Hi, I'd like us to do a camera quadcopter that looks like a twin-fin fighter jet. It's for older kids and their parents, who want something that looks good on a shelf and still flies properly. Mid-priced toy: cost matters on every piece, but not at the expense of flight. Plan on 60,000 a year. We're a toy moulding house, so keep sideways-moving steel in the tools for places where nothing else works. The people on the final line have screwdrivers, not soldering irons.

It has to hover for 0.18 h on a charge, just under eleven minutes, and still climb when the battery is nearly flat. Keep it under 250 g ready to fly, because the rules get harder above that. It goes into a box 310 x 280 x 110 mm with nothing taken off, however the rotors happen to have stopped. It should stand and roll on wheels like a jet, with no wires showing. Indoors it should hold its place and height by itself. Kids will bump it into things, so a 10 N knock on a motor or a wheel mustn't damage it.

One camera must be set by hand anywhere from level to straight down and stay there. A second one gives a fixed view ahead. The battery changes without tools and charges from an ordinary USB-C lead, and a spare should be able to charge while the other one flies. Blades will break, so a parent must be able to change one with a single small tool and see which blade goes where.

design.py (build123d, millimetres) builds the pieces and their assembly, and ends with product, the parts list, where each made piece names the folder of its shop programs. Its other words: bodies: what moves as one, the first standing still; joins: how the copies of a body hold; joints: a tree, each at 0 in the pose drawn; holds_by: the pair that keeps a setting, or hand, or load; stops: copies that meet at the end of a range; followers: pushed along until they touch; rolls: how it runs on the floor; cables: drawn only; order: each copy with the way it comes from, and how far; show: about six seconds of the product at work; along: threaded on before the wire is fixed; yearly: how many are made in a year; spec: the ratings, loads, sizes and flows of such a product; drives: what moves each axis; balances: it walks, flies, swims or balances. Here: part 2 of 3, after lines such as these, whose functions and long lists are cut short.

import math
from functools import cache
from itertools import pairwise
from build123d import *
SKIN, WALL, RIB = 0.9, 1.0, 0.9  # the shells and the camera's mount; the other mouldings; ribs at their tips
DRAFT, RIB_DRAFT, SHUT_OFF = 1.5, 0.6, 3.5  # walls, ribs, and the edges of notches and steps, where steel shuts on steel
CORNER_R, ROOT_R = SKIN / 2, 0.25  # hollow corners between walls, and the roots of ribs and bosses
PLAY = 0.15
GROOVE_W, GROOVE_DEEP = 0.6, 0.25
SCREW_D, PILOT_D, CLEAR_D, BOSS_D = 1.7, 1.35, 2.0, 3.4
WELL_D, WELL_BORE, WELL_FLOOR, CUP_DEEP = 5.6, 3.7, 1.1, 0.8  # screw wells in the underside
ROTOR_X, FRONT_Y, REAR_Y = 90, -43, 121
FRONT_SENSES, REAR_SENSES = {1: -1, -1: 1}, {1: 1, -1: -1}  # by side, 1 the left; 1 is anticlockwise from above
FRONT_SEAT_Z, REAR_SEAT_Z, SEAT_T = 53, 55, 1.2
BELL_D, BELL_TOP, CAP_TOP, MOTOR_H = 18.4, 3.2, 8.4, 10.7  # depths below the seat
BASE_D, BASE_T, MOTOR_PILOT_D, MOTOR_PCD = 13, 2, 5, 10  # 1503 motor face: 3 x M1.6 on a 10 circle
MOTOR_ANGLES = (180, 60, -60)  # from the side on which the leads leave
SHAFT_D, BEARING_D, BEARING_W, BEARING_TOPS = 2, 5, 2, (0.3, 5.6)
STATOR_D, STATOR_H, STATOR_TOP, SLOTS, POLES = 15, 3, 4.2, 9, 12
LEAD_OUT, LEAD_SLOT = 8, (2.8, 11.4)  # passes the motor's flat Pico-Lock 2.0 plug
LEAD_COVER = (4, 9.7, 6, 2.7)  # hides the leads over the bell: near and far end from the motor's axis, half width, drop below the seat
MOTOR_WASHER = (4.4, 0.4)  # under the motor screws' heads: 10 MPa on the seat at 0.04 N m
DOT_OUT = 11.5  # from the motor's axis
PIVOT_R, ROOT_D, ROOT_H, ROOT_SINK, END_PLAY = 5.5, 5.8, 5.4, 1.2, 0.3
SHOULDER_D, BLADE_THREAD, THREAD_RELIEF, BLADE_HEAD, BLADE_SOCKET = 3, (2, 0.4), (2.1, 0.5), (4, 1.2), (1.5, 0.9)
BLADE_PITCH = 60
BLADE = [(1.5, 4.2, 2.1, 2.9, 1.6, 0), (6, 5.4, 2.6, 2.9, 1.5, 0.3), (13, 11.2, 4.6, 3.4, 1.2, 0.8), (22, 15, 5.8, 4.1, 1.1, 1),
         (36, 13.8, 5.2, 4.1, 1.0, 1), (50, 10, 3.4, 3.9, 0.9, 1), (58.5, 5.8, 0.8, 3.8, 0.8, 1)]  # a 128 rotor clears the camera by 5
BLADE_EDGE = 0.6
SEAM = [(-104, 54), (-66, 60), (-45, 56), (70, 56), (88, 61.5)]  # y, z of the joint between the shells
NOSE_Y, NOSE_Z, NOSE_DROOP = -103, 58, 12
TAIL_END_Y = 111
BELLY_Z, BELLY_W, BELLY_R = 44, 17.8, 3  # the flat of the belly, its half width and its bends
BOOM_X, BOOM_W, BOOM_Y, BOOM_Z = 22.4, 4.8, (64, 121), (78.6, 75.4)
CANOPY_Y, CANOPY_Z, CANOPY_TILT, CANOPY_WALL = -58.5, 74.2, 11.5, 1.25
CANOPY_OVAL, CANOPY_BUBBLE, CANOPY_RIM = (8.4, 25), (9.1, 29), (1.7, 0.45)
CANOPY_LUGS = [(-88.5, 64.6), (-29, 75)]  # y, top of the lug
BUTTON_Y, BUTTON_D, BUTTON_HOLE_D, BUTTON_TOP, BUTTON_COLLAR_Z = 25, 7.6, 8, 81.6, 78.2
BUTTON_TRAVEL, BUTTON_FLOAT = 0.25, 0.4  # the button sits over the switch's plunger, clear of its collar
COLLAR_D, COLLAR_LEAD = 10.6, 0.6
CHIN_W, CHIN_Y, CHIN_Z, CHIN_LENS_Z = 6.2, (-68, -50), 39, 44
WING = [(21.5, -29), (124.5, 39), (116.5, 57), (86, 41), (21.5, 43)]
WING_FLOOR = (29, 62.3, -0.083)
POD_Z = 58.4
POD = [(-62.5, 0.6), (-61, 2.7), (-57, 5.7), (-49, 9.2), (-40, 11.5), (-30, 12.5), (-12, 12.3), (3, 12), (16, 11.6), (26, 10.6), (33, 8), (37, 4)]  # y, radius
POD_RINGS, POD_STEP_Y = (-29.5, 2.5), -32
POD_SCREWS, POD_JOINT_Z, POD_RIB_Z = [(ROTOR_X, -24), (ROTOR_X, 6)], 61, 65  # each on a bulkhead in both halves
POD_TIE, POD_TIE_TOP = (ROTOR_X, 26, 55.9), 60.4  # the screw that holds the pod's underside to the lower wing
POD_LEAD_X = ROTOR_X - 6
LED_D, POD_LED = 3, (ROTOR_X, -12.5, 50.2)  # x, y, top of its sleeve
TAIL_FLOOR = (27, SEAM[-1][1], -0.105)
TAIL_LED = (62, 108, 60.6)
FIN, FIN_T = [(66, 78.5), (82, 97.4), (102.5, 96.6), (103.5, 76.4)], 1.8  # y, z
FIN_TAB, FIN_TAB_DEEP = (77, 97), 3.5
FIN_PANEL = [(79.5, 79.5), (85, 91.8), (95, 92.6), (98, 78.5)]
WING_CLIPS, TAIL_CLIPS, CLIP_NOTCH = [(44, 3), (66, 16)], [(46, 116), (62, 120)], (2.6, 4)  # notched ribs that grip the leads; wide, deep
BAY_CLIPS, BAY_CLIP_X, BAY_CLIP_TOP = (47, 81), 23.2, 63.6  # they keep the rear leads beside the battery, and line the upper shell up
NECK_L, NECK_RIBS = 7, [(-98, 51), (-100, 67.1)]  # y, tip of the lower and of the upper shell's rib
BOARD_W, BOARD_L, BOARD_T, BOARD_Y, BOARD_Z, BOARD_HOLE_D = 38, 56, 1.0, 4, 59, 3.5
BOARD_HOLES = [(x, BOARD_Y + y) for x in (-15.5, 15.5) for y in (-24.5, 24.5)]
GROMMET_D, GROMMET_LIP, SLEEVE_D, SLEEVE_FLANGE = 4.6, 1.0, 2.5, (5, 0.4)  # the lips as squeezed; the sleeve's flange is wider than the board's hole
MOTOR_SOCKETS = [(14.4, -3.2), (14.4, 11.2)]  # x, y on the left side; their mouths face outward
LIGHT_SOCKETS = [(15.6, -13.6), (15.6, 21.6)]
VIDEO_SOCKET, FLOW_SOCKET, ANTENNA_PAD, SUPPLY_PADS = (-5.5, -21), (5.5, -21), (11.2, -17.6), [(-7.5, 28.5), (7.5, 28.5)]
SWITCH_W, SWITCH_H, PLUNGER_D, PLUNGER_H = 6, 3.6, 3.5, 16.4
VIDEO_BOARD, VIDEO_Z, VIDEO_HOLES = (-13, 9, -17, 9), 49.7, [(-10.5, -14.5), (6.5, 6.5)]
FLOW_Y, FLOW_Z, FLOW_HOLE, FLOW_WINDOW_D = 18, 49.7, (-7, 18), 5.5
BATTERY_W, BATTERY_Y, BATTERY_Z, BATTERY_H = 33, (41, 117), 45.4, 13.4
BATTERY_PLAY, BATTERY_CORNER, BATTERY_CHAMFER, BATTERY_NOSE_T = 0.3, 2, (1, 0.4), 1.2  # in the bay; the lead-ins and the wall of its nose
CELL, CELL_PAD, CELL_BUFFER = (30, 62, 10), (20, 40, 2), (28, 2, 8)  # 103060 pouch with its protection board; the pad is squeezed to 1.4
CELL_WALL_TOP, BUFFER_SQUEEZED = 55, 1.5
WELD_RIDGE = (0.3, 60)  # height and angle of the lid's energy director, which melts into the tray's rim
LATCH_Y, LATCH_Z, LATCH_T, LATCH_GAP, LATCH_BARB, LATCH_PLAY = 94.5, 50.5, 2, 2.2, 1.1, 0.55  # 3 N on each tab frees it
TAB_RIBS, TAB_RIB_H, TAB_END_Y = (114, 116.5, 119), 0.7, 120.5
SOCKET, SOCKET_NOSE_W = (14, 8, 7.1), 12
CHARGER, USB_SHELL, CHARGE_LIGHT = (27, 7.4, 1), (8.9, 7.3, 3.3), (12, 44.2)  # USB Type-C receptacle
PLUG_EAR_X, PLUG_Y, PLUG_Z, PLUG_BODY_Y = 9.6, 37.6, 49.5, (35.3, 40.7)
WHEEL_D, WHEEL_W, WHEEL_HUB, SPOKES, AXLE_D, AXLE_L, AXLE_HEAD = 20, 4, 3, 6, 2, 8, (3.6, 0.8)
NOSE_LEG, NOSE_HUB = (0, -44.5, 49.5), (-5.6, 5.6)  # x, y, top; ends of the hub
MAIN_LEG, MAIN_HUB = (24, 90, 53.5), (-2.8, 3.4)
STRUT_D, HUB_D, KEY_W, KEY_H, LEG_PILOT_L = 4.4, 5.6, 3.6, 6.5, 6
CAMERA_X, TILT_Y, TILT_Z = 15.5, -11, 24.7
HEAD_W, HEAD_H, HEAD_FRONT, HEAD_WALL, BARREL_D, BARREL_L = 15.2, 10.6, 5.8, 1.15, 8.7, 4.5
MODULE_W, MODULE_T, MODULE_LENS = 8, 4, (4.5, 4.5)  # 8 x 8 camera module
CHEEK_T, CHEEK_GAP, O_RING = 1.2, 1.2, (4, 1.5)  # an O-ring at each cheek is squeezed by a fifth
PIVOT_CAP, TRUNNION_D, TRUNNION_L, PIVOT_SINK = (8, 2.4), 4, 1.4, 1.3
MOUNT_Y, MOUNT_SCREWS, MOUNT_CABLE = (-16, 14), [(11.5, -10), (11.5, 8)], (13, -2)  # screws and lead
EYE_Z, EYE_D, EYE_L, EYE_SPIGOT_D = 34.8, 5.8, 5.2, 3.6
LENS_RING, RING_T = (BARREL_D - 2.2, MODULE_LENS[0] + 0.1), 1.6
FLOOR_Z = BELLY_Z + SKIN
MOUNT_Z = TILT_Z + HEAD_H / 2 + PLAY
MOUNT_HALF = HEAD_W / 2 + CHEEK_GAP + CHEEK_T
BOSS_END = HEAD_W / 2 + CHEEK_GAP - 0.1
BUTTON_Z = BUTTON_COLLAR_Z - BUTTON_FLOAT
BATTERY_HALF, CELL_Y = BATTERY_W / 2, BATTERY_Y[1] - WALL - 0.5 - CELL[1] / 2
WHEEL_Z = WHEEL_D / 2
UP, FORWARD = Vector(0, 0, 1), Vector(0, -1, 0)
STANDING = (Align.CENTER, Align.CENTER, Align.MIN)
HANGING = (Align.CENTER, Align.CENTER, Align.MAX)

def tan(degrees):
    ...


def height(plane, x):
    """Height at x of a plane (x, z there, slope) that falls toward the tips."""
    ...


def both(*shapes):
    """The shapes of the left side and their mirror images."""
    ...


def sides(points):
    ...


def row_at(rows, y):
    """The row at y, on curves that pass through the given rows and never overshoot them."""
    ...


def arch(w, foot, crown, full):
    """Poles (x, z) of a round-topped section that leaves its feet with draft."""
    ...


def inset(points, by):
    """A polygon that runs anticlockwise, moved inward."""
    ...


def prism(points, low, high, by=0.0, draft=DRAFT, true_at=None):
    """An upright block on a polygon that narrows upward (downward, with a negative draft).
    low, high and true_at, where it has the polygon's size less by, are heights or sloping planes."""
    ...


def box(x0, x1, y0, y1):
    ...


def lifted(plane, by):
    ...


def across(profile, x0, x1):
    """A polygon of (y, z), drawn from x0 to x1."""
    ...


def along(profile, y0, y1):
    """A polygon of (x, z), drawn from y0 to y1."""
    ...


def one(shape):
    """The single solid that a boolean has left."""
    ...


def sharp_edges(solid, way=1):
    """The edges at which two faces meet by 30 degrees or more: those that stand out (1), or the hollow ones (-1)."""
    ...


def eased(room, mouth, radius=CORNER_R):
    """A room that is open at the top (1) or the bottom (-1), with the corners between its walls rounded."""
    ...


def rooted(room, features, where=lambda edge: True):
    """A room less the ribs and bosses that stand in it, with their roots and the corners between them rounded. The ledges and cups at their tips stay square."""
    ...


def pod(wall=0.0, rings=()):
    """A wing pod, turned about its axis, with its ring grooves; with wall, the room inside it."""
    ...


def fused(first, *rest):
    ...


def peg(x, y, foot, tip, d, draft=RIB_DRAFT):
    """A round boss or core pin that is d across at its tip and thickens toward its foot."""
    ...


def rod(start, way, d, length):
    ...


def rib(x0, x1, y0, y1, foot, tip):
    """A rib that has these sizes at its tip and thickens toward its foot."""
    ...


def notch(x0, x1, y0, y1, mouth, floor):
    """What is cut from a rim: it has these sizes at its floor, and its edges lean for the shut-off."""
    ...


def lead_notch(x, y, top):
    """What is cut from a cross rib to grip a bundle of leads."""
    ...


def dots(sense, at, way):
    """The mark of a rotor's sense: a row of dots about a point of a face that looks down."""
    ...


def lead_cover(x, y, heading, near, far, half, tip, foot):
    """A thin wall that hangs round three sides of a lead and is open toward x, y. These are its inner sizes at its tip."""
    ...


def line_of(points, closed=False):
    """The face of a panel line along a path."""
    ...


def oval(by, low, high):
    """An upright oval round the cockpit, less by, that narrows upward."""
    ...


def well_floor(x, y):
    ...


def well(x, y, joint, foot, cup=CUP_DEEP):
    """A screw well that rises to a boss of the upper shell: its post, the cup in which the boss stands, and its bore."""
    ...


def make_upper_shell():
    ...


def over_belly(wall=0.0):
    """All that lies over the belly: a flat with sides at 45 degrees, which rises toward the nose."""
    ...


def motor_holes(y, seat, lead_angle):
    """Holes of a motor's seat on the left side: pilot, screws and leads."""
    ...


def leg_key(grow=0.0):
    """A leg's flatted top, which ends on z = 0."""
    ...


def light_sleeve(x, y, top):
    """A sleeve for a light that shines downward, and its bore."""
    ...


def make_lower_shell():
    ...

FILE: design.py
# ---------------------------------------------------------------- Pod undersides

def motor_step(wall=0.0):
    """The flat that is cut from under a pod's nose for its motor."""
    return prism(box(ROTOR_X - 20, ROTOR_X + 20, -70, POD_STEP_Y + wall), 35, FRONT_SEAT_Z + SEAT_T * wall, draft=3, true_at=FRONT_SEAT_Z)


def pod_bulkhead(x, y):
    """It ties a screw's well to both sides; its ears stand inside the upper half, and its notch grips the leads."""
    r, top = row_at(POD, y)[1], POD_Z - 0.6
    ears = [rib(*sorted((x + side * (r - SKIN - 0.25), x + side * (r - SKIN - 2.5))), y - WALL / 2, y + WALL / 2, top - 1, POD_Z + 1.6) for side in (1, -1)]
    web = rib(x - r + WALL / 2, x + r - WALL / 2, y - WALL / 2 - 0.05, y + WALL / 2 + 0.05, POD_Z - 15, top).cut(lead_notch(POD_LEAD_X, y, top), peg(x, y, POD_Z - 16, POD_Z, WELL_BORE + 1))
    return [*web.solids(), *ears]


@cache
def pod_pan(side):
    """A pod's underside as on the left, with the dots of that side's rotor: its outside, all that lies inside and over it, and its holes."""
    wells = [*(well(x, y, POD_JOINT_Z, POD_Z - 15) for x, y in POD_SCREWS), well(*POD_TIE, POD_Z - 15)]
    sleeve, light = light_sleeve(*POD_LED)
    over = [Solid.make_box(70, 150, 30, Plane((ROTOR_X - 35, -90, POD_Z))), prism(WING, lifted(WING_FLOOR, -0.1), 80, -0.1, -1, true_at=WING_FLOOR)]
    room = one(pod(WALL).cut(motor_step(WALL)))
    room = fused(room.fillet(CORNER_R, sharp_edges(room)), *over)
    core = rooted(room, [*(post for post, _ in wells), sleeve, *(part for p in POD_SCREWS for part in pod_bulkhead(*p))], lambda e: e.length > 2)
    # The cover for the motor's leads ends in the wall behind the flat
    near, _, half, drop = LEAD_COVER
    cover = lead_cover(ROTOR_X, FRONT_Y, 90, near, POD_STEP_Y - FRONT_Y + 0.6, half, FRONT_SEAT_Z - drop, FRONT_SEAT_Z + SEAT_T)
    outside = fused(one(pod(0, POD_RINGS).cut(motor_step())), cover, *dots(FRONT_SENSES[side], (ROTOR_X, FRONT_Y - DOT_OUT, FRONT_SEAT_Z), (1, 0, 0)))
    return outside, core, [*(bore for _, bore in wells), light, *motor_holes(FRONT_Y, FRONT_SEAT_Z, 90)]


def make_left_pod_underside():
    outside, core, holes = pod_pan(1)
    with BuildPart() as pan:
        add(outside)
        add([core, *holes], mode=Mode.SUBTRACT)
    return pan.part


def make_right_pod_underside():
    outside, core, holes = pod_pan(-1)
    with BuildPart() as pan:
        add(outside.mirror(Plane.YZ))
        add([room.mirror(Plane.YZ) for room in (core, *holes)], mode=Mode.SUBTRACT)
    return pan.part


# ---------------------------------------------------------------- Nose, canopy, fin and button

NOSE_PLACE = Location((0, NOSE_Y - 0.05, NOSE_Z), (NOSE_DROOP, 0, 0))
# Sections of the nose cone along its own axis: y, half width, widest line, top, bottom, fullness
CONE = [(-36.4, 0.5, -0.9, -0.4, -1.4, 0), (-35.6, 1.4, -0.9, 0.5, -2.3, 0), (-32.5, 3, -1, 2.1, -3.8, 0), (-25.5, 5.5, -1.4, 4.9, -6, 0),
        (-13.5, 8.6, -2.4, 8.3, -8.6, 0.08), (0, 10.7, -4, 10.9, -10.3, 0.15)]
NECK = [(-1, 9.2, -3.6, 9.2, -8.8, 0.15), (NECK_L + 0.5, 9.1, -3.6, 9.1, -8.7, 0.15)]
CONE_HOLLOW = [(-32.5, 1.7, -1, 0.8, -2.5, 0), (-25.5, 4.3, -1.4, 3.7, -4.8, 0), (-13.5, 7.3, -2.4, 6.5, -6.2, 0.1), (-3, 7.8, -3, 6.9, -6.5, 0.14),
               (NECK_L + 1, 8, -3.3, 7.1, -6.7, 0.15)]


def cone_body(rows, count, crowd=1.0):
    """A loft through closed sections, which crowd toward the tip."""
    wires = []
    for k in range(count):
        y, w, mid, top, bottom, full = row_at(rows, rows[0][0] + (rows[-1][0] - rows[0][0]) * (k / (count - 1)) ** crowd)
        wires.append(Wire([Edge.make_bezier(*((x, y, z) for x, z in arch(w, mid, end, full))) for end in (top, bottom)]))
    return Solid.make_loft(wires)


def waisted(y0, y1, z0, z1):
    """A bar along x that widens from the middle plane by the draft."""
    return Solid.make_loft([Wire.make_polygon([(x, y, z) for y, z in inset(box(y0, y1, z0, z1), -abs(x) * tan(1))]) for x in (-12, 0, 12)], ruled=True)


def cone_outside():
    (low_y, low), (high_y, high) = NECK_RIBS
    with BuildPart() as cone:
        add(cone_body(CONE, 16, 1.4))
        add(waisted(-0.02, 5, -15, 15), mode=Mode.SUBTRACT)
        add(cone_body(NECK, 2))
        add(waisted(NECK_L, 12, -15, 15), mode=Mode.SUBTRACT)
        # A rib of each shell stands in a slot of the neck
        top = waisted(high_y - RIB / 2 - PLAY, high_y + RIB / 2 + PLAY, high - PLAY, 75)
        bottom = waisted(low_y - RIB / 2 - PLAY, low_y + RIB / 2 + 3 * PLAY, 40, low + PLAY)
        add([slot.moved(NOSE_PLACE.inverse()) for slot in (top, bottom)], mode=Mode.SUBTRACT)
    return cone.part


def make_nose_cone():
    with BuildPart() as cone:
        add(cone_outside())
        add(cone_body(CONE_HOLLOW, 12), mode=Mode.SUBTRACT)
    return cone.part


CANOPY_PLANE = Plane((0, CANOPY_Y, CANOPY_Z)).rotated((CANOPY_TILT, 0, 0))


def under_canopy():
    """All that lies under the canopy's skirt, which steps from one lug to the other."""
    (front, low), (back, high) = CANOPY_LUGS
    return across([(-120, 40), (0, 40), *((y, z - CANOPY_WALL) for y, z in [(0, high), (back - 8, high), (front + 8, low), (-120, low)])], -40, 40)


@cache
def bubble(wall=0.0):
    """The canopy's bubble on a skirt that follows the cockpit's oval."""
    r, half = (size - wall for size in CANOPY_BUBBLE)
    with BuildPart() as body:
        with BuildSketch(CANOPY_PLANE):
            Ellipse(r, half)
            split(bisect_by=Plane.YZ)
        revolve(axis=Axis(CANOPY_PLANE.origin, CANOPY_PLANE.y_dir))
        with BuildSketch(CANOPY_PLANE):
            Ellipse(r + 1, half + 4)
        extrude(amount=-9 - wall)
        add(oval(wall, 55, 95), mode=Mode.INTERSECT)
    return body.part


def canopy_lugs():
    with BuildPart() as lugs:
        for y, z in CANOPY_LUGS:
            with BuildSketch(Plane.XY.offset(z)):
                with Locations((0, y - math.copysign(2, y - CANOPY_Y))):
                    SlotCenterToCenter(4, 5, rotation=90)
                with Locations((0, y)):
                    Circle(CLEAR_D / 2, mode=Mode.SUBTRACT)
            extrude(amount=-CANOPY_WALL)
    return lugs.part


def make_canopy():
    with BuildPart() as canopy:
        add([bubble(), canopy_lugs()])
        add([bubble(CANOPY_WALL), under_canopy()], mode=Mode.SUBTRACT)
    return canopy.part


def boom_top(y):
    return BOOM_Z[0] + (BOOM_Z[1] - BOOM_Z[0]) * (y - BOOM_Y[0]) / (BOOM_Y[1] - BOOM_Y[0])


def make_fin():
    root = lambda y, down=0.0: (y, boom_top(y) - down)
    with BuildPart() as fin:
        with BuildSketch(Plane.YZ) as outline:
            Polygon(root(FIN[0][0]), root(FIN_TAB[0]), root(FIN_TAB[0] + 0.2, FIN_TAB_DEEP), root(FIN_TAB[1] - 0.2, FIN_TAB_DEEP), root(FIN_TAB[1]), root(FIN[3][0]), FIN[2], FIN[1], align=None)
            fillet(outline.vertices().sort_by(Axis.Y)[-2:], 1.5)
        extrude(amount=FIN_T / 2, both=True)
        chamfer([e for face in fin.faces().filter_by(Axis.X) for e in face.edges() if e.center().Z > BOOM_Z[0] + 3], 0.45)
        for side in (1, -1):
            with BuildSketch(Plane.YZ.offset(side * FIN_T / 2)):
                add(line_of(FIN_PANEL))
            extrude(amount=GROOVE_DEEP, both=True, mode=Mode.SUBTRACT)
    return fin.part


def make_power_button():
    """Its flange's top is z = 0, and its socket sits over the switch's plunger."""
    top, seat = BUTTON_TOP - BUTTON_Z, BOARD_Z + BOARD_T + SWITCH_H + PLUNGER_H - BUTTON_Z
    r, socket, flange, foot = BUTTON_D / 2, PLUNGER_D / 2 + 0.1, COLLAR_D / 2 - 0.1, -2.2
    with BuildPart() as button:
        with BuildSketch(Plane.XZ):
            Polygon((0, seat), (socket, seat), (socket + 0.04, foot + 0.4), (socket + 0.4, foot), (socket + 1.2, foot), (socket + 1.3, -WALL), (flange, -WALL), (flange, 0), (r, 0),
                    (r - 0.06, top - 0.4), (r - 0.4, top), (r - 1.3, top), (r - 1.7, top - 0.25), (0, top - 0.25), align=None)
        revolve()
    return button.part


# ---------------------------------------------------------------- Landing gear

def leg(top, hub):
    """A strut with a flatted top on a hub, whose axle is the x axis. The pin holds by its knurl, as the hub bears little stretch."""
    with BuildPart() as part:
        with BuildSketch(Plane.XZ):
            Polygon((0, 0), (STRUT_D / 2 - 0.3, 0), (STRUT_D / 2, top - KEY_H - 6), (STRUT_D / 2, top - KEY_H), (0, top - KEY_H), align=None)
        revolve()
        add(leg_key().translate((0, 0, top)))
        with BuildSketch():
            Polygon((hub[0], 0), (hub[1], 0), (hub[1], HUB_D / 2 - 0.3), (0, HUB_D / 2), (hub[0], HUB_D / 2 - 0.3), align=None)
        revolve(axis=Axis.X)
        add([rod((hub[0], 0, 0), (1, 0, 0), AXLE_D - 0.02, hub[1] - hub[0]), peg(0, 0, top, top - LEG_PILOT_L, PILOT_D, 0)], mode=Mode.SUBTRACT)
    return part.part


def make_nose_leg():
    return leg(NOSE_LEG[2] - WHEEL_Z, NOSE_HUB)


def make_main_leg():
    return leg(MAIN_LEG[2] - WHEEL_Z, MAIN_HUB)


def make_wheel():
    """Its inner face is z = 0."""
    r, tyre, web = WHEEL_D / 2, 2.4, (0.6, 1.6)
    with BuildPart() as wheel:
        with BuildSketch(Plane.XZ) as section:
            Polygon((AXLE_D / 2 + 0.1, 0), (2.3, 0), (2.4, web[0]), (r - tyre - 0.3, web[0]), (r - tyre, 0), (r - 0.1, 0), (r, WHEEL_W / 2), (r - 0.1, WHEEL_W), (r - tyre + 0.5, WHEEL_W),
                    (r - tyre + 0.3, web[1]), (2.5, web[1]), (2.4, WHEEL_HUB), (AXLE_D / 2 + 0.1, WHEEL_HUB), align=None)
            fillet([v for v in section.vertices() if abs(v.X - r + 0.1) < 0.01], 1.4)
        revolve()
        with BuildSketch(Plane.XY.offset(web[1])):
            with PolarLocations((r - tyre + 2.9) / 2, SPOKES):
                Rectangle(r - tyre - 1.5, 0.8)
        extrude(amount=WHEEL_HUB - web[1] - 0.05)
    return wheel.part


AXLE_PROFILE = [(0, -AXLE_L), (AXLE_D / 2 - 0.25, -AXLE_L), (AXLE_D / 2, 0.4 - AXLE_L), (AXLE_D / 2, 0), (AXLE_HEAD[0] / 2, 0), (AXLE_HEAD[0] / 2, AXLE_HEAD[1] - 0.3),
                (AXLE_HEAD[0] / 2 - 0.3, AXLE_HEAD[1]), (0, AXLE_HEAD[1])]


def make_axle_pin():
    """The face under its head is z = 0."""
    with BuildPart() as pin:
        with BuildSketch(Plane.XZ):
            Polygon(*AXLE_PROFILE, align=None)
        revolve()
    return pin.part


# ---------------------------------------------------------------- Blades

def blade_sections():
    """For each station: leading edge, crest and trailing edge of the mean line, and the thickness."""
    for k in range(13):
        x, chord, ahead, drop, thick, share = row_at(BLADE, BLADE[0][0] + (BLADE[-1][0] - BLADE[0][0]) * k / 12)
        rise = math.tan(share * math.atan(BLADE_PITCH / (2 * math.pi * (x + PIVOT_R)))) * chord / 2
        yield Vector(x, ahead, rise - drop), Vector(x, ahead - 0.42 * chord, 0.16 * rise - drop + 0.09 * chord * share), Vector(x, ahead - chord, -rise - drop), thick


def blade_body(sense):
    """It points along +x from its pivot, leads with its +y edge, hangs under z = 0, and has the dots of a sense on its underside."""
    wires = []
    for lead, crest, trail, thick in blade_sections():
        edge, belly = UP * (BLADE_EDGE / 2), UP * (thick - BLADE_EDGE / 2)
        wires.append(Wire([Edge.make_bezier(lead + edge, crest + belly, trail + edge), Edge.make_line(trail + edge, trail - edge),
                           Edge.make_bezier(trail - edge, crest - belly, lead - edge), Edge.make_line(lead - edge, lead + edge)]))
    with BuildPart() as blade:
        add(Solid.make_loft(wires))
        with BuildSketch(Plane.XZ):
            Polygon((0, 0), (ROOT_D / 2 - 0.15, 0), (ROOT_D / 2, -BLADE[0][3]), (ROOT_D / 2 - 0.02, -ROOT_H), (0, -ROOT_H), align=None)
        revolve()
        with Locations(Plane((0, 0, -ROOT_H), z_dir=-UP)):
            CounterBoreHole(SHOULDER_D / 2 + 0.1, BLADE_HEAD[0] / 2 + 0.1, ROOT_SINK, ROOT_H)
        lead, crest, trail, thick = list(blade_sections())[6]
        add(dots(sense, (lead + crest * 2 + trail) / 4 - UP * (thick / 2), (1, 0, 0)))
    return blade.part


def make_anticlockwise_blade():
    return blade_body(1)


def make_clockwise_blade():
    with BuildPart() as blade:
        add(blade_body(-1).mirror(Plane.XZ))
    return blade.part


SHOULDER_L, BLADE_THREAD_L = ROOT_H - ROOT_SINK + END_PLAY, MOTOR_H - CAP_TOP
BLADE_TIP, BLADE_THREAD_R = -SHOULDER_L - BLADE_THREAD_L, BLADE_THREAD[0] / 2
BLADE_SCREW_PROFILE = [(0, BLADE_TIP), (BLADE_THREAD_R - 0.25, BLADE_TIP), (BLADE_THREAD_R, BLADE_TIP + 0.3), (BLADE_THREAD_R, -SHOULDER_L), (SHOULDER_D / 2, -SHOULDER_L),
                       (SHOULDER_D / 2, 0), (BLADE_HEAD[0] / 2, 0), (BLADE_HEAD[0] / 2, BLADE_HEAD[1] - 0.3), (BLADE_HEAD[0] / 2 - 0.3, BLADE_HEAD[1]), (0, BLADE_HEAD[1])]


def make_blade_screw():
    """M2 shoulder screw with a hexagon socket; the face under its head is z = 0."""
    with BuildPart() as screw:
        with BuildSketch(Plane.XZ):
            Polygon(*BLADE_SCREW_PROFILE, align=None)
        revolve()
        with BuildSketch(Plane.XY.offset(BLADE_HEAD[1])):
            RegularPolygon(BLADE_SOCKET[0] / 2, 6, major_radius=False)
        extrude(amount=-BLADE_SOCKET[1], mode=Mode.SUBTRACT)
    return screw.part


# ---------------------------------------------------------------- Motor, a bought unit: its seat is z = 0, its leads leave toward +x

def ring(outer, inner, top, bottom):
    with BuildPart() as part:
        with BuildSketch(Plane.XY.offset(top)):
            Circle(outer / 2)
            Circle(inner / 2, mode=Mode.SUBTRACT)
        extrude(amount=bottom - top)
    return part.part


def motor_screw_places():
    return [(MOTOR_PCD / 2 * math.cos(math.radians(a)), MOTOR_PCD / 2 * math.sin(math.radians(a))) for a in MOTOR_ANGLES]


def make_motor_base():
    tube, end = BEARING_D / 2 + 0.7, -BEARING_TOPS[1] - BEARING_W
    with BuildPart() as base:
        with BuildSketch(Plane.XZ):
            Polygon((2.1, 0.8), (MOTOR_PILOT_D / 2, 0.8), (MOTOR_PILOT_D / 2, 0), (BASE_D / 2, 0), (BASE_D / 2, -BASE_T), (tube, -BASE_T), (tube, end), (BEARING_D / 2, end),
                    (BEARING_D / 2, -BEARING_TOPS[1]), (2.1, -BEARING_TOPS[1]), (2.1, -BEARING_TOPS[0] - BEARING_W), (BEARING_D / 2, -BEARING_TOPS[0] - BEARING_W),
                    (BEARING_D / 2, -BEARING_TOPS[0]), (2.1, -BEARING_TOPS[0]), align=None)
        revolve()
        with Locations(*motor_screw_places()):
            Hole(0.8, BASE_T)
        with PolarLocations(BASE_D / 2 + 0.3, 3):
            Cylinder(2, 2 * BASE_T + 1, mode=Mode.SUBTRACT)
    return base.part


def make_motor_stator():
    with BuildPart() as stator:
        with BuildSketch(Plane.XY.offset(-STATOR_TOP)):
            Circle(STATOR_D / 2)
            Circle(STATOR_D / 2 - 0.6, mode=Mode.SUBTRACT)
            with PolarLocations(STATOR_D / 2, SLOTS, 180 / SLOTS):
                Rectangle(2, 1.1, mode=Mode.SUBTRACT)
            with PolarLocations(5.4, SLOTS):
                Rectangle(3.6, 1.2)
            Circle(3.9)
            Circle(BEARING_D / 2 + 0.7, mode=Mode.SUBTRACT)
        extrude(amount=-STATOR_H)
    return stator.part


def make_motor_winding():
    with BuildPart() as winding:
        for k in range(SLOTS):
            with BuildSketch(Plane.YZ.rotated((0, 0, 360 * k / SLOTS)).offset(4.1)):
                with Locations((0, -STATOR_TOP - STATOR_H / 2)):
                    RectangleRounded(2.8, STATOR_H + 1.8, 1)
                    Rectangle(1.2, STATOR_H, mode=Mode.SUBTRACT)
            extrude(amount=2.5)
        add(ring(9.4, 7.6, 1.2 - STATOR_TOP, 0.6 - STATOR_TOP))
    return winding.part


def make_motor_bearing():
    return ring(BEARING_D, SHAFT_D, 0, -BEARING_W)


def make_motor_bell():
    """The steel ring with its magnets."""
    with BuildPart() as bell:
        add(ring(BELL_D, BELL_D - 1, -BELL_TOP, -CAP_TOP))
        with BuildSketch(Plane.XY.offset(0.3 - STATOR_TOP)):
            with PolarLocations(STATOR_D / 2 + 0.75, POLES):
                Rectangle(1.1, 3)
        extrude(amount=-STATOR_H - 0.6)
    return bell.part


def make_motor_cap():
    with BuildPart() as cap:
        with BuildSketch(Plane.XZ):
            Polygon((SHAFT_D / 2, -BEARING_TOPS[1] - BEARING_W), (1.5, -BEARING_TOPS[1] - BEARING_W), (1.5, -CAP_TOP), (BELL_D / 2, -CAP_TOP), (BELL_D / 2, 1.3 - MOTOR_H),
                    (BELL_D / 2 - 0.8, -MOTOR_H), (SHAFT_D / 2, -MOTOR_H), align=None)
        revolve()
        with BuildSketch(Plane.XY.offset(-CAP_TOP)):
            with Locations(*((PIVOT_R * math.cos(math.radians(a)), PIVOT_R * math.sin(math.radians(a))) for a in (55, 90, 125, 235, 270, 305))):
                Circle(1.3)
        extrude(amount=CAP_TOP - MOTOR_H, mode=Mode.SUBTRACT)
        with Locations(Plane((0, 0, -MOTOR_H), x_dir=(1, 0, 0), z_dir=-UP)), Locations((PIVOT_R, 0), (-PIVOT_R, 0)):
            CounterBoreHole(BLADE_THREAD_R, THREAD_RELIEF[0] / 2, THREAD_RELIEF[1], MOTOR_H - CAP_TOP)
    return cap.part


def make_motor_shaft():
    """With the clip that keeps it in the upper bearing."""
    with BuildPart() as shaft:
        with Locations((0, 0, -MOTOR_H)):
            Cylinder(SHAFT_D / 2, MOTOR_H + 0.6, align=STANDING)
        with Locations((0, 0, -BEARING_TOPS[0])):
            Cylinder(1.7, 0.4, align=STANDING)
    return shaft.part


# ---------------------------------------------------------------- Camera

def head_outline(by):
    with BuildSketch() as outline:
        Circle(HEAD_H / 2 - by)
        split(bisect_by=Plane.YZ)
        Rectangle(HEAD_FRONT - by, HEAD_H - 2 * by, align=(Align.MAX, Align.CENTER))
        fillet(outline.vertices().group_by(Axis.X)[0], 1.4 - by)
    return outline.sketch


def head_body():
    with BuildPart() as body:
        loft([Plane.YZ.offset(x) * head_outline(x * tan(1)) for x in (0, HEAD_W / 2)], ruled=True)
        add(rod((0, 0.5 - HEAD_FRONT, 0), FORWARD, BARREL_D, BARREL_L + 0.5))
        split(bisect_by=Plane.YZ)
    return body.part


def make_camera_half():
    """The half on +x; the other is the same piece, turned over. The tilt axis is the x axis."""
    front, half = -HEAD_FRONT - BARREL_L, HEAD_W / 2
    with BuildPart() as part:
        add(head_body())
        loft([Plane.YZ.offset(x) * head_outline(HEAD_WALL + x * tan(1)) for x in (0, half - HEAD_WALL)], ruled=True, mode=Mode.SUBTRACT)
        # Boss for the pivot screw, and a pad that keeps the module in its place
        add(rod((MODULE_W / 2 + 0.1, 0, 0), (1, 0, 0), TRUNNION_D, BOSS_END - MODULE_W / 2 - 0.1))
        add(Solid.make_box(half - 2.7, 2, WALL, Plane((2.2, MODULE_T + HEAD_WALL + 0.15 - HEAD_FRONT, -WALL / 2))))
        add(rod((MODULE_W / 2 + 0.7, 0, 0), (1, 0, 0), PILOT_D, half), mode=Mode.SUBTRACT)
        bores = [rod((0, 1.5 - HEAD_FRONT, 0), FORWARD, MODULE_LENS[0] + 0.2, BARREL_L + 2), rod((0, front + 1.6, 0), FORWARD, BARREL_D - 2.1, 2), rod((0, 3.5, 0), -FORWARD, 2, 3)]
        add(bores, mode=Mode.SUBTRACT)
    return part.part


def lens_ring(outer, inner):
    """A bright ring; its face is z = 0."""
    with BuildPart() as part:
        with BuildSketch(Plane.XZ):
            Polygon((inner / 2, -RING_T), (outer / 2, -RING_T), (outer / 2, 0), (inner / 2 + 0.3, 0), (inner / 2, -0.5), align=None)
        revolve()
    return part.part


def make_lens_ring():
    return lens_ring(*LENS_RING)


def make_small_lens_ring():
    return lens_ring(EYE_D - 0.4, EYE_SPIGOT_D - 0.15)


def make_dummy_lens():
    """Its shoulder is z = 0."""
    nose = EYE_SPIGOT_D / 2 - 0.1
    with BuildPart() as lens:
        with BuildSketch(Plane.XZ):
            with BuildLine():
                Polyline((0, EYE_L - 0.2), (0, EYE_L - 1.6), (0.6, EYE_L - 1.6), (0.7, -2.2), (EYE_SPIGOT_D / 2 - 0.15, -2.2), (EYE_SPIGOT_D / 2 - 0.06, -1.8), (EYE_SPIGOT_D / 2 - 0.04, 0), (EYE_D / 2, 0),
                         (EYE_D / 2, EYE_L - 1.6), (nose, EYE_L - 1.6), (nose, EYE_L - 0.7))
                TangentArc((0, EYE_L - 0.2), (nose, EYE_L - 0.7), tangent=(1, 0))
            make_face()
        revolve()
    return lens.part


def mount_body(wall=0.0):
    return prism(box(CAMERA_X - MOUNT_HALF, CAMERA_X + MOUNT_HALF, *MOUNT_Y), MOUNT_Z + wall, 60 + wall, wall - 0.1, -1, true_at=MOUNT_Z)


def mount_bores(length=3):
    """The holes across the pull: the pivot's in each cheek, and the seat of the dummy lens."""
    cheeks = [rod((CAMERA_X + s * (MOUNT_HALF - CHEEK_T - 0.2), TILT_Y, TILT_Z), (s, 0, 0), TRUNNION_D + 0.25, length) for s in (1, -1)]
    return [*cheeks, rod((CAMERA_X, MOUNT_Y[0] + 1.3, EYE_Z), FORWARD, EYE_SPIGOT_D, length)]


def mount_cores():
    """The screw bosses are cored from below."""
    return [peg(*p, MOUNT_Z - 0.1, BELLY_Z - 6, 1.4) for p in MOUNT_SCREWS]


def mount_slot():
    """The camera's lead swings in it, and so do the scars of the head's gates."""
    return rib(CAMERA_X - 1.2, CAMERA_X + 1.2, TILT_Y - 3, MOUNT_CABLE[1], MOUNT_Z + SKIN + 0.1, MOUNT_Z)

def make_camera_mount():
    stop_y, low = TILT_Y + HEAD_H / 2 + 0.05, TILT_Z - HEAD_H / 2 + 0.5
    with BuildPart() as mount:
        add(mount_body())
        for x in (CAMERA_X - MOUNT_HALF, CAMERA_X + MOUNT_HALF - CHEEK_T):
            cheek = prism(box(x, x + CHEEK_T, TILT_Y - 4, stop_y + 1.8), low, MOUNT_Z + 0.5, draft=-RIB_DRAFT, true_at=TILT_Z + 1.6)
            add(cheek.fillet(3, [cheek.edges().group_by(Axis.Z)[0].sort_by(Axis.Y)[0]]))
            # The head's flat meets these ribs when it looks straight down
            inner = x + CHEEK_T if x < CAMERA_X else x
            add(rib(inner - 0.5 - 2.5 * (x > CAMERA_X), inner + 0.5 + 2.5 * (x < CAMERA_X), stop_y + 0.05, stop_y + 1.05, MOUNT_Z + 0.5, low))
        fillet([e for e in sharp_edges(mount.solid(), -1) if abs(e.center().X - CAMERA_X) < MOUNT_HALF - CHEEK_T + 0.2], CORNER_R)
        # A cover behind these ribs hides the camera's lead
        add(lead_cover(CAMERA_X, TILT_Y, 90, HEAD_H / 2 + 0.6, MOUNT_CABLE[1] - TILT_Y + 0.3, 6.2, low + 0.5, MOUNT_Z + 0.5))
        add(rooted(eased(mount_body(SKIN), 1), [peg(*p, MOUNT_Z + 0.5, BELLY_Z + 1, BOSS_D + 0.2) for p in MOUNT_SCREWS]), mode=Mode.SUBTRACT)
        add([*(peg(*p, BELLY_Z + 1, BELLY_Z - 5, PILOT_D, 0) for p in MOUNT_SCREWS), *mount_cores()], mode=Mode.SUBTRACT)
        add([over_belly(), *mount_bores(), mount_slot()], mode=Mode.SUBTRACT)
    return mount.part


def make_camera_module():
    """The front of its holder is z = 0, and it looks along +z."""
    with BuildPart() as module:
        Box(MODULE_W, MODULE_W, MODULE_T, align=HANGING)
        Cylinder(MODULE_LENS[0] / 2, MODULE_LENS[1], align=STANDING)
        with Locations((0, 0, MODULE_LENS[1])):
            Cone(0.9, 1.7, 0.5, align=HANGING, mode=Mode.SUBTRACT)
    return module.part


def make_pivot_cap():
    """Its trunnion stands on z = 0, runs in the cheek, and is screwed tight to the head."""
    r, top = PIVOT_CAP[0] / 2, TRUNNION_L + PIVOT_CAP[1]
    with BuildPart() as cap:
        with BuildSketch(Plane.XZ):
            Polygon((0, 0), (TRUNNION_D / 2, 0), (TRUNNION_D / 2, TRUNNION_L), (r, TRUNNION_L), (r - 0.05, top - 0.4), (r - 0.45, top), (0, top), align=None)
        revolve()
        with Locations((0, 0, top)):
            CounterBoreHole(CLEAR_D / 2 - 0.05, WELL_BORE / 2, PIVOT_SINK, top)
    return cap.part


def make_friction_ring():
    with BuildPart() as o_ring:
        Torus(sum(O_RING) / 2, O_RING[1] / 2)
    return o_ring.part


# ---------------------------------------------------------------- Battery

BATTERY_RIM = BATTERY_Z + BATTERY_H - WALL
SOCKET_Y, SOCKET_Z = BATTERY_Y[0] + BATTERY_NOSE_T + 0.1, BATTERY_RIM - SOCKET[2]
TRAY_FLOOR, CELL_WALL_Y, CELL_FRONT = BATTERY_Z + WALL, SOCKET_Y + SOCKET[1] + 0.1, CELL_Y - CELL[1] / 2


def battery_plan(setback=0.0):
    front, back, corner = BATTERY_Y[0] + setback, BATTERY_Y[1], BATTERY_HALF - BATTERY_CORNER
    return [(-corner, front), (corner, front), (BATTERY_HALF, front + 2 * BATTERY_CORNER), (BATTERY_HALF, back), (-BATTERY_HALF, back), (-BATTERY_HALF, front + 2 * BATTERY_CORNER)]


def battery_case(by=0.0):
    """The tray's body, less by on its sides and floor."""
    return eased(prism(battery_plan(), BATTERY_Z + by, BATTERY_RIM, by, -RIB_DRAFT), 1, CORNER_R + WALL - by)


def battery_room():
    """A wall across it backs the socket and the charger, and bears the cell's buffer; the leads pass over it."""
    room = eased(prism(battery_plan(BATTERY_NOSE_T - WALL), TRAY_FLOOR, BATTERY_RIM + 1, WALL, -RIB_DRAFT, true_at=BATTERY_RIM), 1)
    return rooted(room, [rib(-BATTERY_HALF, BATTERY_HALF, CELL_WALL_Y + 0.1, CELL_FRONT - BUFFER_SQUEEZED, BATTERY_Z, CELL_WALL_TOP)])


def battery_window():
    """The socket's nose stands in its upper part, and the USB receptacle in its lower."""
    front, nose, usb = BATTERY_Y[0], SOCKET_NOSE_W / 2 + 0.05, USB_SHELL[0] / 2 + 0.1
    return fused(notch(-nose, nose, front - 1.5, front + 2, BATTERY_RIM + 1, SOCKET_Z), notch(-usb, usb, front - 0.9, front + 1.6, SOCKET_Z + 1, TRAY_FLOOR + CHARGER[2] - 0.1))


def nose_chamfer():
    """What is cut from the lid's front edge."""
    front, z, (run, rise) = BATTERY_Y[0], BATTERY_RIM + WALL, BATTERY_CHAMFER
    return across([(front - run, z - 2 * rise), (front + 2 * run, z + rise), (front - run, z + rise)], -BATTERY_W, BATTERY_W)


def latch_arm():
    """Its barb catches behind the lower shell's end wall; its ribbed tab is pinched against the case."""
    inner, catch = BATTERY_HALF + LATCH_GAP, TAIL_END_Y - SKIN - LATCH_PLAY
    x, root = inner + LATCH_T, BATTERY_HALF - WALL / 2
    ribs = [corner for y in TAB_RIBS for corner in ((x, y - 0.9), (x + TAB_RIB_H, y - 0.4), (x + TAB_RIB_H, y + 0.4), (x, y + 0.9))]
    return [(root, LATCH_Y - 5), (x, LATCH_Y - 0.5), (x, catch - 3.5), (x + LATCH_BARB, catch - 0.4), (x + LATCH_BARB, catch), (x, catch), *ribs,
            (x, TAB_END_Y), (inner, TAB_END_Y), (inner, LATCH_Y + 0.6), (inner - 0.6, LATCH_Y), (root, LATCH_Y)]


def make_battery_tray():
    with BuildPart() as tray:
        add(battery_case())
        add(both(prism(latch_arm(), LATCH_Z, BATTERY_RIM, 0, -RIB_DRAFT)))
        fillet([e for e in sharp_edges(tray.solid(), -1) if e.center().Y < LATCH_Y + 1 and abs((e % 0).Z) > 0.9], CORNER_R)
        add([battery_room(), battery_window()], mode=Mode.SUBTRACT)
    return tray.part


def weld_ridges():
    """The energy director runs along the middle of the tray's rim, and leaves out the corners and the window."""
    (front, back), (high, angle), corner = BATTERY_Y, WELD_RIDGE, CORNER_R + WALL
    vee = lambda at: [(at - high * tan(angle / 2), BATTERY_RIM), (at, BATTERY_RIM - high), (at + high * tan(angle / 2), BATTERY_RIM)]
    side = along(vee(BATTERY_HALF - WALL / 2), front + 2 * BATTERY_CORNER + corner, back - corner)
    nose = across(vee(front + BATTERY_NOSE_T / 2), SOCKET[0] / 2, BATTERY_HALF - BATTERY_CORNER - corner)
    return [*both(side, nose), across(vee(back - WALL / 2), corner - BATTERY_HALF, BATTERY_HALF - corner)]


def make_battery_lid():
    (front, back), inner, under = BATTERY_Y, BATTERY_HALF - WALL - 0.1, BATTERY_RIM + WALL / 2
    with BuildPart() as lid:
        add(prism(battery_plan(), BATTERY_RIM, BATTERY_RIM + WALL))
        fillet([e for e in sharp_edges(lid.solid()) if abs((e % 0).Z) > 0.9], CORNER_R + WALL)
        add(nose_chamfer(), mode=Mode.SUBTRACT)
        # Tongues line it up for welding, and a lip closes the top of the bay
        add(both(rib(inner - WALL, inner, front + 5, front + 11, under, BATTERY_RIM - 1.2)))
        add(rib(CORNER_R - inner, inner - CORNER_R, back - 2 * WALL - 0.1, back - WALL - 0.1, under, BATTERY_RIM - 0.9))
        add(rib(0.2 - BATTERY_HALF, BATTERY_HALF - 0.2, TAIL_END_Y, TAIL_END_Y + WALL, under, SEAM[-1][1] - 0.3))
        fillet([e for e in sharp_edges(lid.solid(), -1) if e.center().Z > under and e.length > BATTERY_HALF], CORNER_R)
        with Locations((*CHARGE_LIGHT, BATTERY_RIM + WALL)):
            Hole(0.75, WALL)
        add(weld_ridges())
    return lid.part


def block(x, y, z, radius=0.0):
    """A bought part that stands on z = 0."""
    with BuildPart() as part:
        Box(x, y, z, align=STANDING)
        if radius:
            fillet(part.edges().filter_by(Axis.Y), radius)
    return part.part


BLADE_CONTACTS, CONTACT_Z, CONTACT_T = [(-3.5, 4), (3.5, 3)], 54.6, 0.8  # x, height: the unlike blades key the poles


def make_battery_socket():
    """Its nose lines it up in the tray's window, and its slots have flared mouths."""
    front = BATTERY_Y[0] + 0.1
    with BuildPart() as socket:
        with BuildSketch(Plane.XY.offset(SOCKET_Z)):
            Polygon(*box(-SOCKET[0] / 2, SOCKET[0] / 2, SOCKET_Y, SOCKET_Y + SOCKET[1]), align=None)
            Polygon(*box(-SOCKET_NOSE_W / 2, SOCKET_NOSE_W / 2, front, SOCKET_Y), align=None)
        extrude(amount=SOCKET[2])
        for x, high in BLADE_CONTACTS:
            with BuildSketch(Plane.XZ.offset(-front)):
                with Locations((x, CONTACT_Z)):
                    Rectangle(CONTACT_T + 1.4, high + 1.2)
            extrude(amount=-1, taper=30, mode=Mode.SUBTRACT)
            with Locations((x, front + 3, CONTACT_Z)):
                Box(CONTACT_T, 6, high, mode=Mode.SUBTRACT)
    return socket.part


def make_charger():
    """The board lies on the tray's floor, under the socket, with its chip on one side and its light on the other."""
    with BuildPart() as charger:
        with Locations((0, SOCKET_Y + CORNER_R + CHARGER[1] / 2, TRAY_FLOOR)):
            Box(*CHARGER, align=STANDING)
        with BuildSketch(Plane.XZ.offset(-BATTERY_Y[0] - 0.1)):
            with Locations((0, TRAY_FLOOR + CHARGER[2] + USB_SHELL[2] / 2)):
                RectangleRounded(USB_SHELL[0], USB_SHELL[2], 1.3)
        extrude(amount=-USB_SHELL[1])
        with BuildSketch(Plane.XZ.offset(-BATTERY_Y[0] - 0.1)):
            with Locations((0, TRAY_FLOOR + CHARGER[2] + USB_SHELL[2] / 2)):
                SlotOverall(8.34, 2.56)
                Rectangle(6.7, 0.7, mode=Mode.SUBTRACT)
        extrude(amount=-6.2, mode=Mode.SUBTRACT)
        for x, y, size in [(-9.5, SOCKET_Y + 3.5, (4, 5, 1.5)), (*CHARGE_LIGHT, (1.6, 0.8, 0.6))]:
            with Locations((x, y, TRAY_FLOOR + CHARGER[2])):
                Box(*size, align=STANDING)
    return charger.part


def make_battery_plug():
    with BuildPart() as plug:
        with BuildSketch(Plane.XY.offset(PLUG_Z)):
            with Locations((0, PLUG_Y)):
                SlotCenterToCenter(2 * PLUG_EAR_X, 4.6)
            with Locations(*sides([(PLUG_EAR_X, PLUG_Y)])):
                Circle(CLEAR_D / 2, mode=Mode.SUBTRACT)
        extrude(amount=WALL)
        with BuildSketch(Plane.XY.offset(PLUG_Z)):
            Polygon(*box(-SOCKET[0] / 2, SOCKET[0] / 2, *PLUG_BODY_Y), align=None)
        extrude(amount=BATTERY_RIM - PLUG_Z)
        for x, high in BLADE_CONTACTS:
            with Locations((x, BATTERY_Y[0] + 2.5, CONTACT_Z)):
                Box(CONTACT_T, 6, high)
    return plug.part


# ---------------------------------------------------------------- Boards and small bought parts

def make_flight_board():
    with BuildPart() as board:
        with BuildSketch():
            RectangleRounded(BOARD_W, BOARD_L, 2)
            with Locations(*((x, y - BOARD_Y) for x, y in BOARD_HOLES)):
                Circle(BOARD_HOLE_D / 2, mode=Mode.SUBTRACT)
        extrude(amount=BOARD_T)
    return board.part


def make_grommet():
    with BuildPart() as grommet:
        add([ring(GROMMET_D, SLEEVE_D, 0, -GROMMET_LIP), ring(BOARD_HOLE_D, SLEEVE_D, BOARD_T, 0), ring(GROMMET_D, SLEEVE_D, BOARD_T + GROMMET_LIP, BOARD_T)])
    return grommet.part


def make_grommet_sleeve():
    top = BOARD_T + GROMMET_LIP
    with BuildPart() as sleeve:
        add([ring(SLEEVE_D, SCREW_D + 0.1, top, -GROMMET_LIP), ring(SLEEVE_FLANGE[0], SCREW_D + 0.1, top + SLEEVE_FLANGE[1], top)])
    return sleeve.part


def make_barometer_foam():
    with BuildPart() as foam:
        Box(4.6, 4.6, 3, align=STANDING)
        Box(2.8, 2.8, 1.2, align=STANDING, mode=Mode.SUBTRACT)
    return foam.part


def make_switch_body():
    with BuildPart() as body:
        Box(SWITCH_W, SWITCH_W, SWITCH_H, align=STANDING)
        with Locations((0, 0, SWITCH_H)):
            Hole(PLUNGER_D / 2 + 0.05, 1 + BUTTON_TRAVEL)
    return body.part


def make_switch_plunger():
    with BuildPart() as plunger:
        with Locations((0, 0, SWITCH_H - 1)):
            Cylinder(PLUNGER_D / 2, 1 + PLUNGER_H, align=STANDING)
    return plunger.part


def make_video_board():
    x0, x1, y0, y1 = VIDEO_BOARD
    with BuildPart() as board:
        with BuildSketch():
            Polygon(*box(*VIDEO_BOARD), align=None)
            with Locations(*VIDEO_HOLES):
                Circle(CLEAR_D / 2, mode=Mode.SUBTRACT)
        extrude(amount=0.8)
        # Shield can, two camera sockets and the socket for the flight board's lead
        for x, y, size in [(x0 + 8, y1 - 10, (12, 12, 1.8)), (x1 - 2.5, y0 + 13, (3, 9, 1.4)), (x1 - 9, y0 + 2.5, (9, 3, 1.4)), (x0 + 8, y1 - 2, (7, 3, 3))]:
            with Locations((x, y, 0.8)):
                Box(*size, align=STANDING)
    return board.part


def make_flow_module():
    with BuildPart() as module:
        with BuildSketch():
            with Locations((-2, 0)):
                Rectangle(15, 10)
            with Locations((FLOW_HOLE[0], 0)):
                Circle(CLEAR_D / 2, mode=Mode.SUBTRACT)
        extrude(amount=0.8)
        Box(6.5, 6.5, 2.5, align=HANGING)
        Cylinder(2.6, FLOW_Z - BELLY_Z - 0.2, align=HANGING)
        with Locations((2, 0, 0.8)):
            Box(3, 7, 3, align=STANDING)
    return module.part


def make_led():
    with BuildPart() as led:
        Cylinder(1.9, 1, align=STANDING)
        Cylinder(LED_D / 2, 3.66, align=STANDING)
        with Locations((0, 0, 3.66)):
            Sphere(LED_D / 2, arc_size1=0, align=STANDING)
        Box(LED_D, 0.5, 4, align=HANGING)
    return led.part


@cache
def screw(d, length, point):
    """A pan head screw with a cross recess; the face under its head is z = 0."""
    with BuildPart() as part:
        with BuildSketch(Plane.XZ):
            Polygon((0, -length), (point[0] / 2, -length), (d / 2, point[1] - length), (d / 2, 0), (1.6, 0), (1.6, 0.6), (1.05, 1.3), (0, 1.3), align=None)
        revolve()
        with BuildSketch(Plane.XY.offset(1.3)):
            Rectangle(1.7, 0.4)
            Rectangle(0.4, 1.7)
        extrude(amount=-0.8, mode=Mode.SUBTRACT)
    return part.part


def make_tapping_screw(length):
    return screw(SCREW_D, length, (0.3, 1.36))


def make_motor_screw():
    with BuildPart() as washer_head:
        add(screw(1.6, 3, (1.2, 0.2)))
        Cylinder(MOTOR_WASHER[0] / 2, MOTOR_WASHER[1], align=STANDING)
    return washer_head.part


# ---------------------------------------------------------------- Places

# Rotors: name, side, y, seat, heading of the leads, heading of the folded blades, sense from above (1 anticlockwise)
ROTORS = [("front left", 1, FRONT_Y, FRONT_SEAT_Z, 90, 90, FRONT_SENSES[1]), ("front right", -1, FRONT_Y, FRONT_SEAT_Z, 90, 90, FRONT_SENSES[-1]),
          ("rear left", 1, REAR_Y, REAR_SEAT_Z, 180, 180, REAR_SENSES[1]), ("rear right", -1, REAR_Y, REAR_SEAT_Z, 0, 0, REAR_SENSES[-1])]
STATORS = [Location((side * ROTOR_X, y, seat), (0, 0, leads)) for _, side, y, seat, leads, _, _ in ROTORS]
BELLS = [Location((side * ROTOR_X, y, seat), (0, 0, folded - 90)) for _, side, y, seat, _, folded, _ in ROTORS]
PIVOTS = [bell * Pos(way * PIVOT_R, 0, -MOTOR_H) for bell in BELLS for way in (1, -1)]
BLADES = {sense: [pivot * Pos(0, 0, -END_PLAY) * Rot(0, 0, 90) for k, pivot in enumerate(PIVOTS) if ROTORS[k // 2][6] == sense] for sense in (1, -1)}
OVER = Rot(180, 0, 0)
MAIN_LEGS = [Location((side * MAIN_LEG[0], MAIN_LEG[1], WHEEL_Z), (0, 0, 90 - 90 * side)) for side in (1, -1)]
WHEELS = [*(Pos(side * (NOSE_HUB[1] + PLAY), NOSE_LEG[1], WHEEL_Z) * Rot(0, 90 * side, 0) for side in (1, -1)), *(place * Pos(MAIN_HUB[1] + PLAY, 0, 0) * Rot(0, 90, 0) for place in MAIN_LEGS)]
WHEEL_NAMES = ["left nose wheel", "right nose wheel", "left main wheel", "right main wheel"]
HEAD = Pos(CAMERA_X, TILT_Y, TILT_Z)
AHEAD = Rot(90, 0, 0)
EYE = Pos(CAMERA_X, MOUNT_Y[0] - (EYE_Z - MOUNT_Z) * tan(1) - 0.13, EYE_Z) * AHEAD
CHIN_MODULE_Y = CHIN_Y[0] + MODULE_LENS[1] - 0.2
BOARD_TOP = BOARD_Z + BOARD_T
LIGHTS = [Pos(p) * Pos(0, 0, 1) * OVER for p in sides([POD_LED, TAIL_LED])]


def from_below(points):
    return [Pos(x, y, z - well_floor(x, y)) * OVER for x, y, z in points]


# ---------------------------------------------------------------- Leads

def loom(points, d, colours, last="frame"):
    """Wires that run side by side along one way."""
    points = [Vector(p) for p in points]
    ways = [((b - a).normalized() + (c - b).normalized()).normalized() for a, b, c in zip([points[0] * 2 - points[1], *points], points, [*points[1:], points[-1] * 2 - points[-2]])]
    normals = [ways[0].cross(Vector(0.9, 0.1, 0.4))]
    for way in ways:
        normals.append((normals[-1] - way * normals[-1].dot(way)).normalized())
    spread = 0.52 * d / math.sin(math.pi / len(colours)) if len(colours) > 1 else 0
    wires = []
    for k, colour in enumerate(colours):
        turn = 2 * math.pi * k / len(colours)
        through = [["frame", [round(v, 2) for v in p + (n * math.cos(turn) + way.cross(n) * math.sin(turn)) * spread], [round(v, 3) for v in way]] for p, way, n in zip(points, ways, normals[1:])]
        through[-1][0] = last
        wires.append({"d": d, "finish": f"{colour} plastic", "through": through})
    return wires


def over_floor(floor, x, y, by):
    return x, y, height(floor, x) + SKIN + by


def leads():
    plug, clip = BOARD_TOP + 1.4, BAY_CLIP_TOP - CLIP_NOTCH[1]
    wing_way = lambda by: [over_floor(WING_FLOOR, x, y, by) for x, y in [(35, 0), WING_CLIPS[0], (55, 9.5), WING_CLIPS[1], (77, 19.8), (82.6, 18.5)]]
    pod_way = lambda by: [(POD_LEAD_X + 0.3, 12, 59.8 + by), (POD_LEAD_X, POD_SCREWS[1][1], 58 + by), (POD_LEAD_X, -4, 56 + by)]
    bay_way = lambda by: [*((BAY_CLIP_X, y, clip + by) for y in (32, *BAY_CLIPS)), (23.6, 94, 62.4 + by), (26, 106, 63 + by)]
    tail_way = lambda by: [over_floor(TAIL_FLOOR, x, y, by) for x, y in [(31, 113), (38, 116), *TAIL_CLIPS]]
    into_motor = lambda y, seat, u, v: [(ROTOR_X + u * r, y + v * r, seat + z) for r, z in [(LEAD_OUT + 1, 3), (LEAD_OUT, 0.6), (LEAD_OUT - 0.6, -1.3), (5.3, -2.7)]]
    (fx, fy), (rx, ry) = MOTOR_SOCKETS
    front = [(fx + 2, fy, plug), (20.5, fy, plug + 0.1), (24.5, fy + 0.2, 63.4), (28.5, -2.2, 65.2), *wing_way(1.9), *pod_way(1.6), (POD_LEAD_X, POD_SCREWS[0][1], 55.6), (86.5, -29.8, 57),
             *into_motor(FRONT_Y, FRONT_SEAT_Z, 0, 1)]
    rear = [(rx + 2, ry, plug), (20.2, ry + 0.3, plug), (23.8, ry + 3.5, plug), (24.2, ry + 9, plug), *bay_way(1.4), *tail_way(1.6), (72, 123.3, 59.3), (77.5, 122.8, 59.6), *into_motor(REAR_Y, REAR_SEAT_Z, -1, 0)]
    (px, py), (tx, ty) = LIGHT_SOCKETS
    pod_light = [(px, py, BOARD_TOP + 4), (px + 0.5, py, 67), (21, py + 1, 69), (28, -5, 68.5), *wing_way(3.8), *pod_way(3.6), (87, -10, 59.5), (*POD_LED[:2], POD_LED[2] + 5)]
    tail_light = [(tx, ty, BOARD_TOP + 4), (tx + 0.6, ty, 66.5), (20.5, 24, 66.5), *bay_way(3.3), *tail_way(3.5)[:3], (54, 113, 65), (59, 109.5, 66.3), (*TAIL_LED[:2], TAIL_LED[2] + 5)]
    wires = []
    for side in (1, -1):
        flipped = lambda way: [(side * x, y, z) for x, y, z in way]
        wires += [w for way in (front, rear) for w in loom(flipped(way), 1.15, ["red", "black", "white"])]
        wires += [w for way in (pod_light, tail_light) for w in loom(flipped(way), 0.5, ["red", "black"])]
        (x, y), pin, colour = SUPPLY_PADS[1], BLADE_CONTACTS[1][0], ["black", "red"][side > 0]
        wires += loom(flipped([(pin, PLUG_Y, BATTERY_RIM), (pin, 39, 64), (4, 39.5, 71), (5.5, 35, 76), (7.2, 29.5, 73), (x, y, 66), (x, y, BOARD_TOP)]), 1.8, [colour])
        wires += loom(flipped([(SOCKET[0] / 2, SOCKET_Y + 4, 55), (10.5, SOCKET_Y + 5.5, 55.6), (12, CELL_WALL_Y + 1, 56.2), (12, CELL_FRONT, 55.4)]), 1.8, [colour])
    wires += loom([(-9.5, CELL_WALL_Y - 1, TRAY_FLOOR + CHARGER[2]), (-9, CELL_WALL_Y - 1.4, 52), (-8.8, CELL_WALL_Y - 0.6, 55.4), (-8.5, CELL_WALL_Y + 1.4, 56.2), (-8.5, CELL_FRONT, 55.4)], 0.6, ["red", "black", "white"])
    x0, x1, y0, y1 = VIDEO_BOARD
    wires += loom([(*VIDEO_SOCKET, BOARD_TOP + 4), (VIDEO_SOCKET[0], -22, 66.5), (VIDEO_SOCKET[0], -26, 66), (VIDEO_SOCKET[0], -27, 60), (-5.5, -22, 55.6), (-5, -5, 55), (-5, 3, 55.2), (x0 + 8, y1 - 2, VIDEO_Z + 3.8)], 0.6, ["red", "black", "yellow", "white"])
    wires += loom([(*FLOW_SOCKET, BOARD_TOP + 4), (FLOW_SOCKET[0], -22, 66.5), (FLOW_SOCKET[0], -26, 66), (FLOW_SOCKET[0], -27, 60), (4, -22, 55.6), (2, 0, 55), (2, 13, 55.4), (2, FLOW_Y, FLOW_Z + 3.8)], 0.6, ["red", "black", "yellow", "white", "black"])
    wires += loom([(x1 - 1, y0 + 13, VIDEO_Z + 1.5), (11, -3.5, 50.5), (*MOUNT_CABLE, FLOOR_Z), (14.5, -2.5, 37), (CAMERA_X, -3.2, MOUNT_Z), (CAMERA_X, -3.3, 26.5), (CAMERA_X, -6, TILT_Z), (CAMERA_X, TILT_Y - 0.7, TILT_Z)], 0.8, ["black"], "camera")
    wires += loom([(x1 - 9, y0 + 1, VIDEO_Z + 1.5), (1, -26, 51.5), (5, -42, 54), (3, -51, 53), (0, -55.5, 46), (0, CHIN_MODULE_Y + MODULE_T, CHIN_LENS_Z)], 0.8, ["black"])
    wires += loom([(*ANTENNA_PAD, BOARD_TOP), (11, -18.5, 65), (10.5, -27, 67), (8, -42, 62)], 0.7, ["white"])
    return wires + loom([(x0 + 1, y0 + 8, VIDEO_Z + 0.8), (-14, -11, 53), (-19, -16, 54), (-18, -30, 54), (-12, -40, 54)], 0.7, ["grey"])


if __name__ == "__main__":
    fin, main_leg, wheel, pin, camera_half, module, o_ring = make_fin(), make_main_leg(), make_wheel(), make_axle_pin(), make_camera_half(), make_camera_module(), make_friction_ring()
    base, stator, winding, bearing = make_motor_base(), make_motor_stator(), make_motor_winding(), make_motor_bearing()
    bell, cap, shaft, motor_screw = make_motor_bell(), make_motor_cap(), make_motor_shaft(), make_motor_screw()
    anticlockwise, clockwise, blade_screw, grommet, led = make_anticlockwise_blade(), make_clockwise_blade(), make_blade_screw(), make_grommet(), make_led()
    pivot_cap, sleeve, short, long = make_pivot_cap(), make_grommet_sleeve(), make_tapping_screw(5), make_tapping_screw(6)
    assembly = Compound(children=[
        Location() * make_lower_shell(),  # Lower shell-1
        Location() * make_upper_shell(),  # Upper shell-1
        Location() * make_left_pod_underside(),  # Left pod underside-1
        Location() * make_right_pod_underside(),  # Right pod underside-1
        NOSE_PLACE * make_nose_cone(),  # Nose cone-1
        Location() * make_canopy(),  # Canopy-1
        *[Pos(side * BOOM_X, 0, 0) * fin for side in (1, -1)],  # Fin
        Pos(0, BUTTON_Y, BUTTON_Z) * make_power_button(),  # Power button-1
        Pos(*NOSE_LEG[:2], WHEEL_Z) * make_nose_leg(),  # Nose leg-1
        *[place * main_leg for place in MAIN_LEGS],  # Main leg
        *[place * wheel for place in WHEELS],  # Wheel
        *[place * Pos(0, 0, WHEEL_HUB + 0.1) * pin for place in WHEELS],  # Axle pin
        *[place * base for place in STATORS],  # Motor base
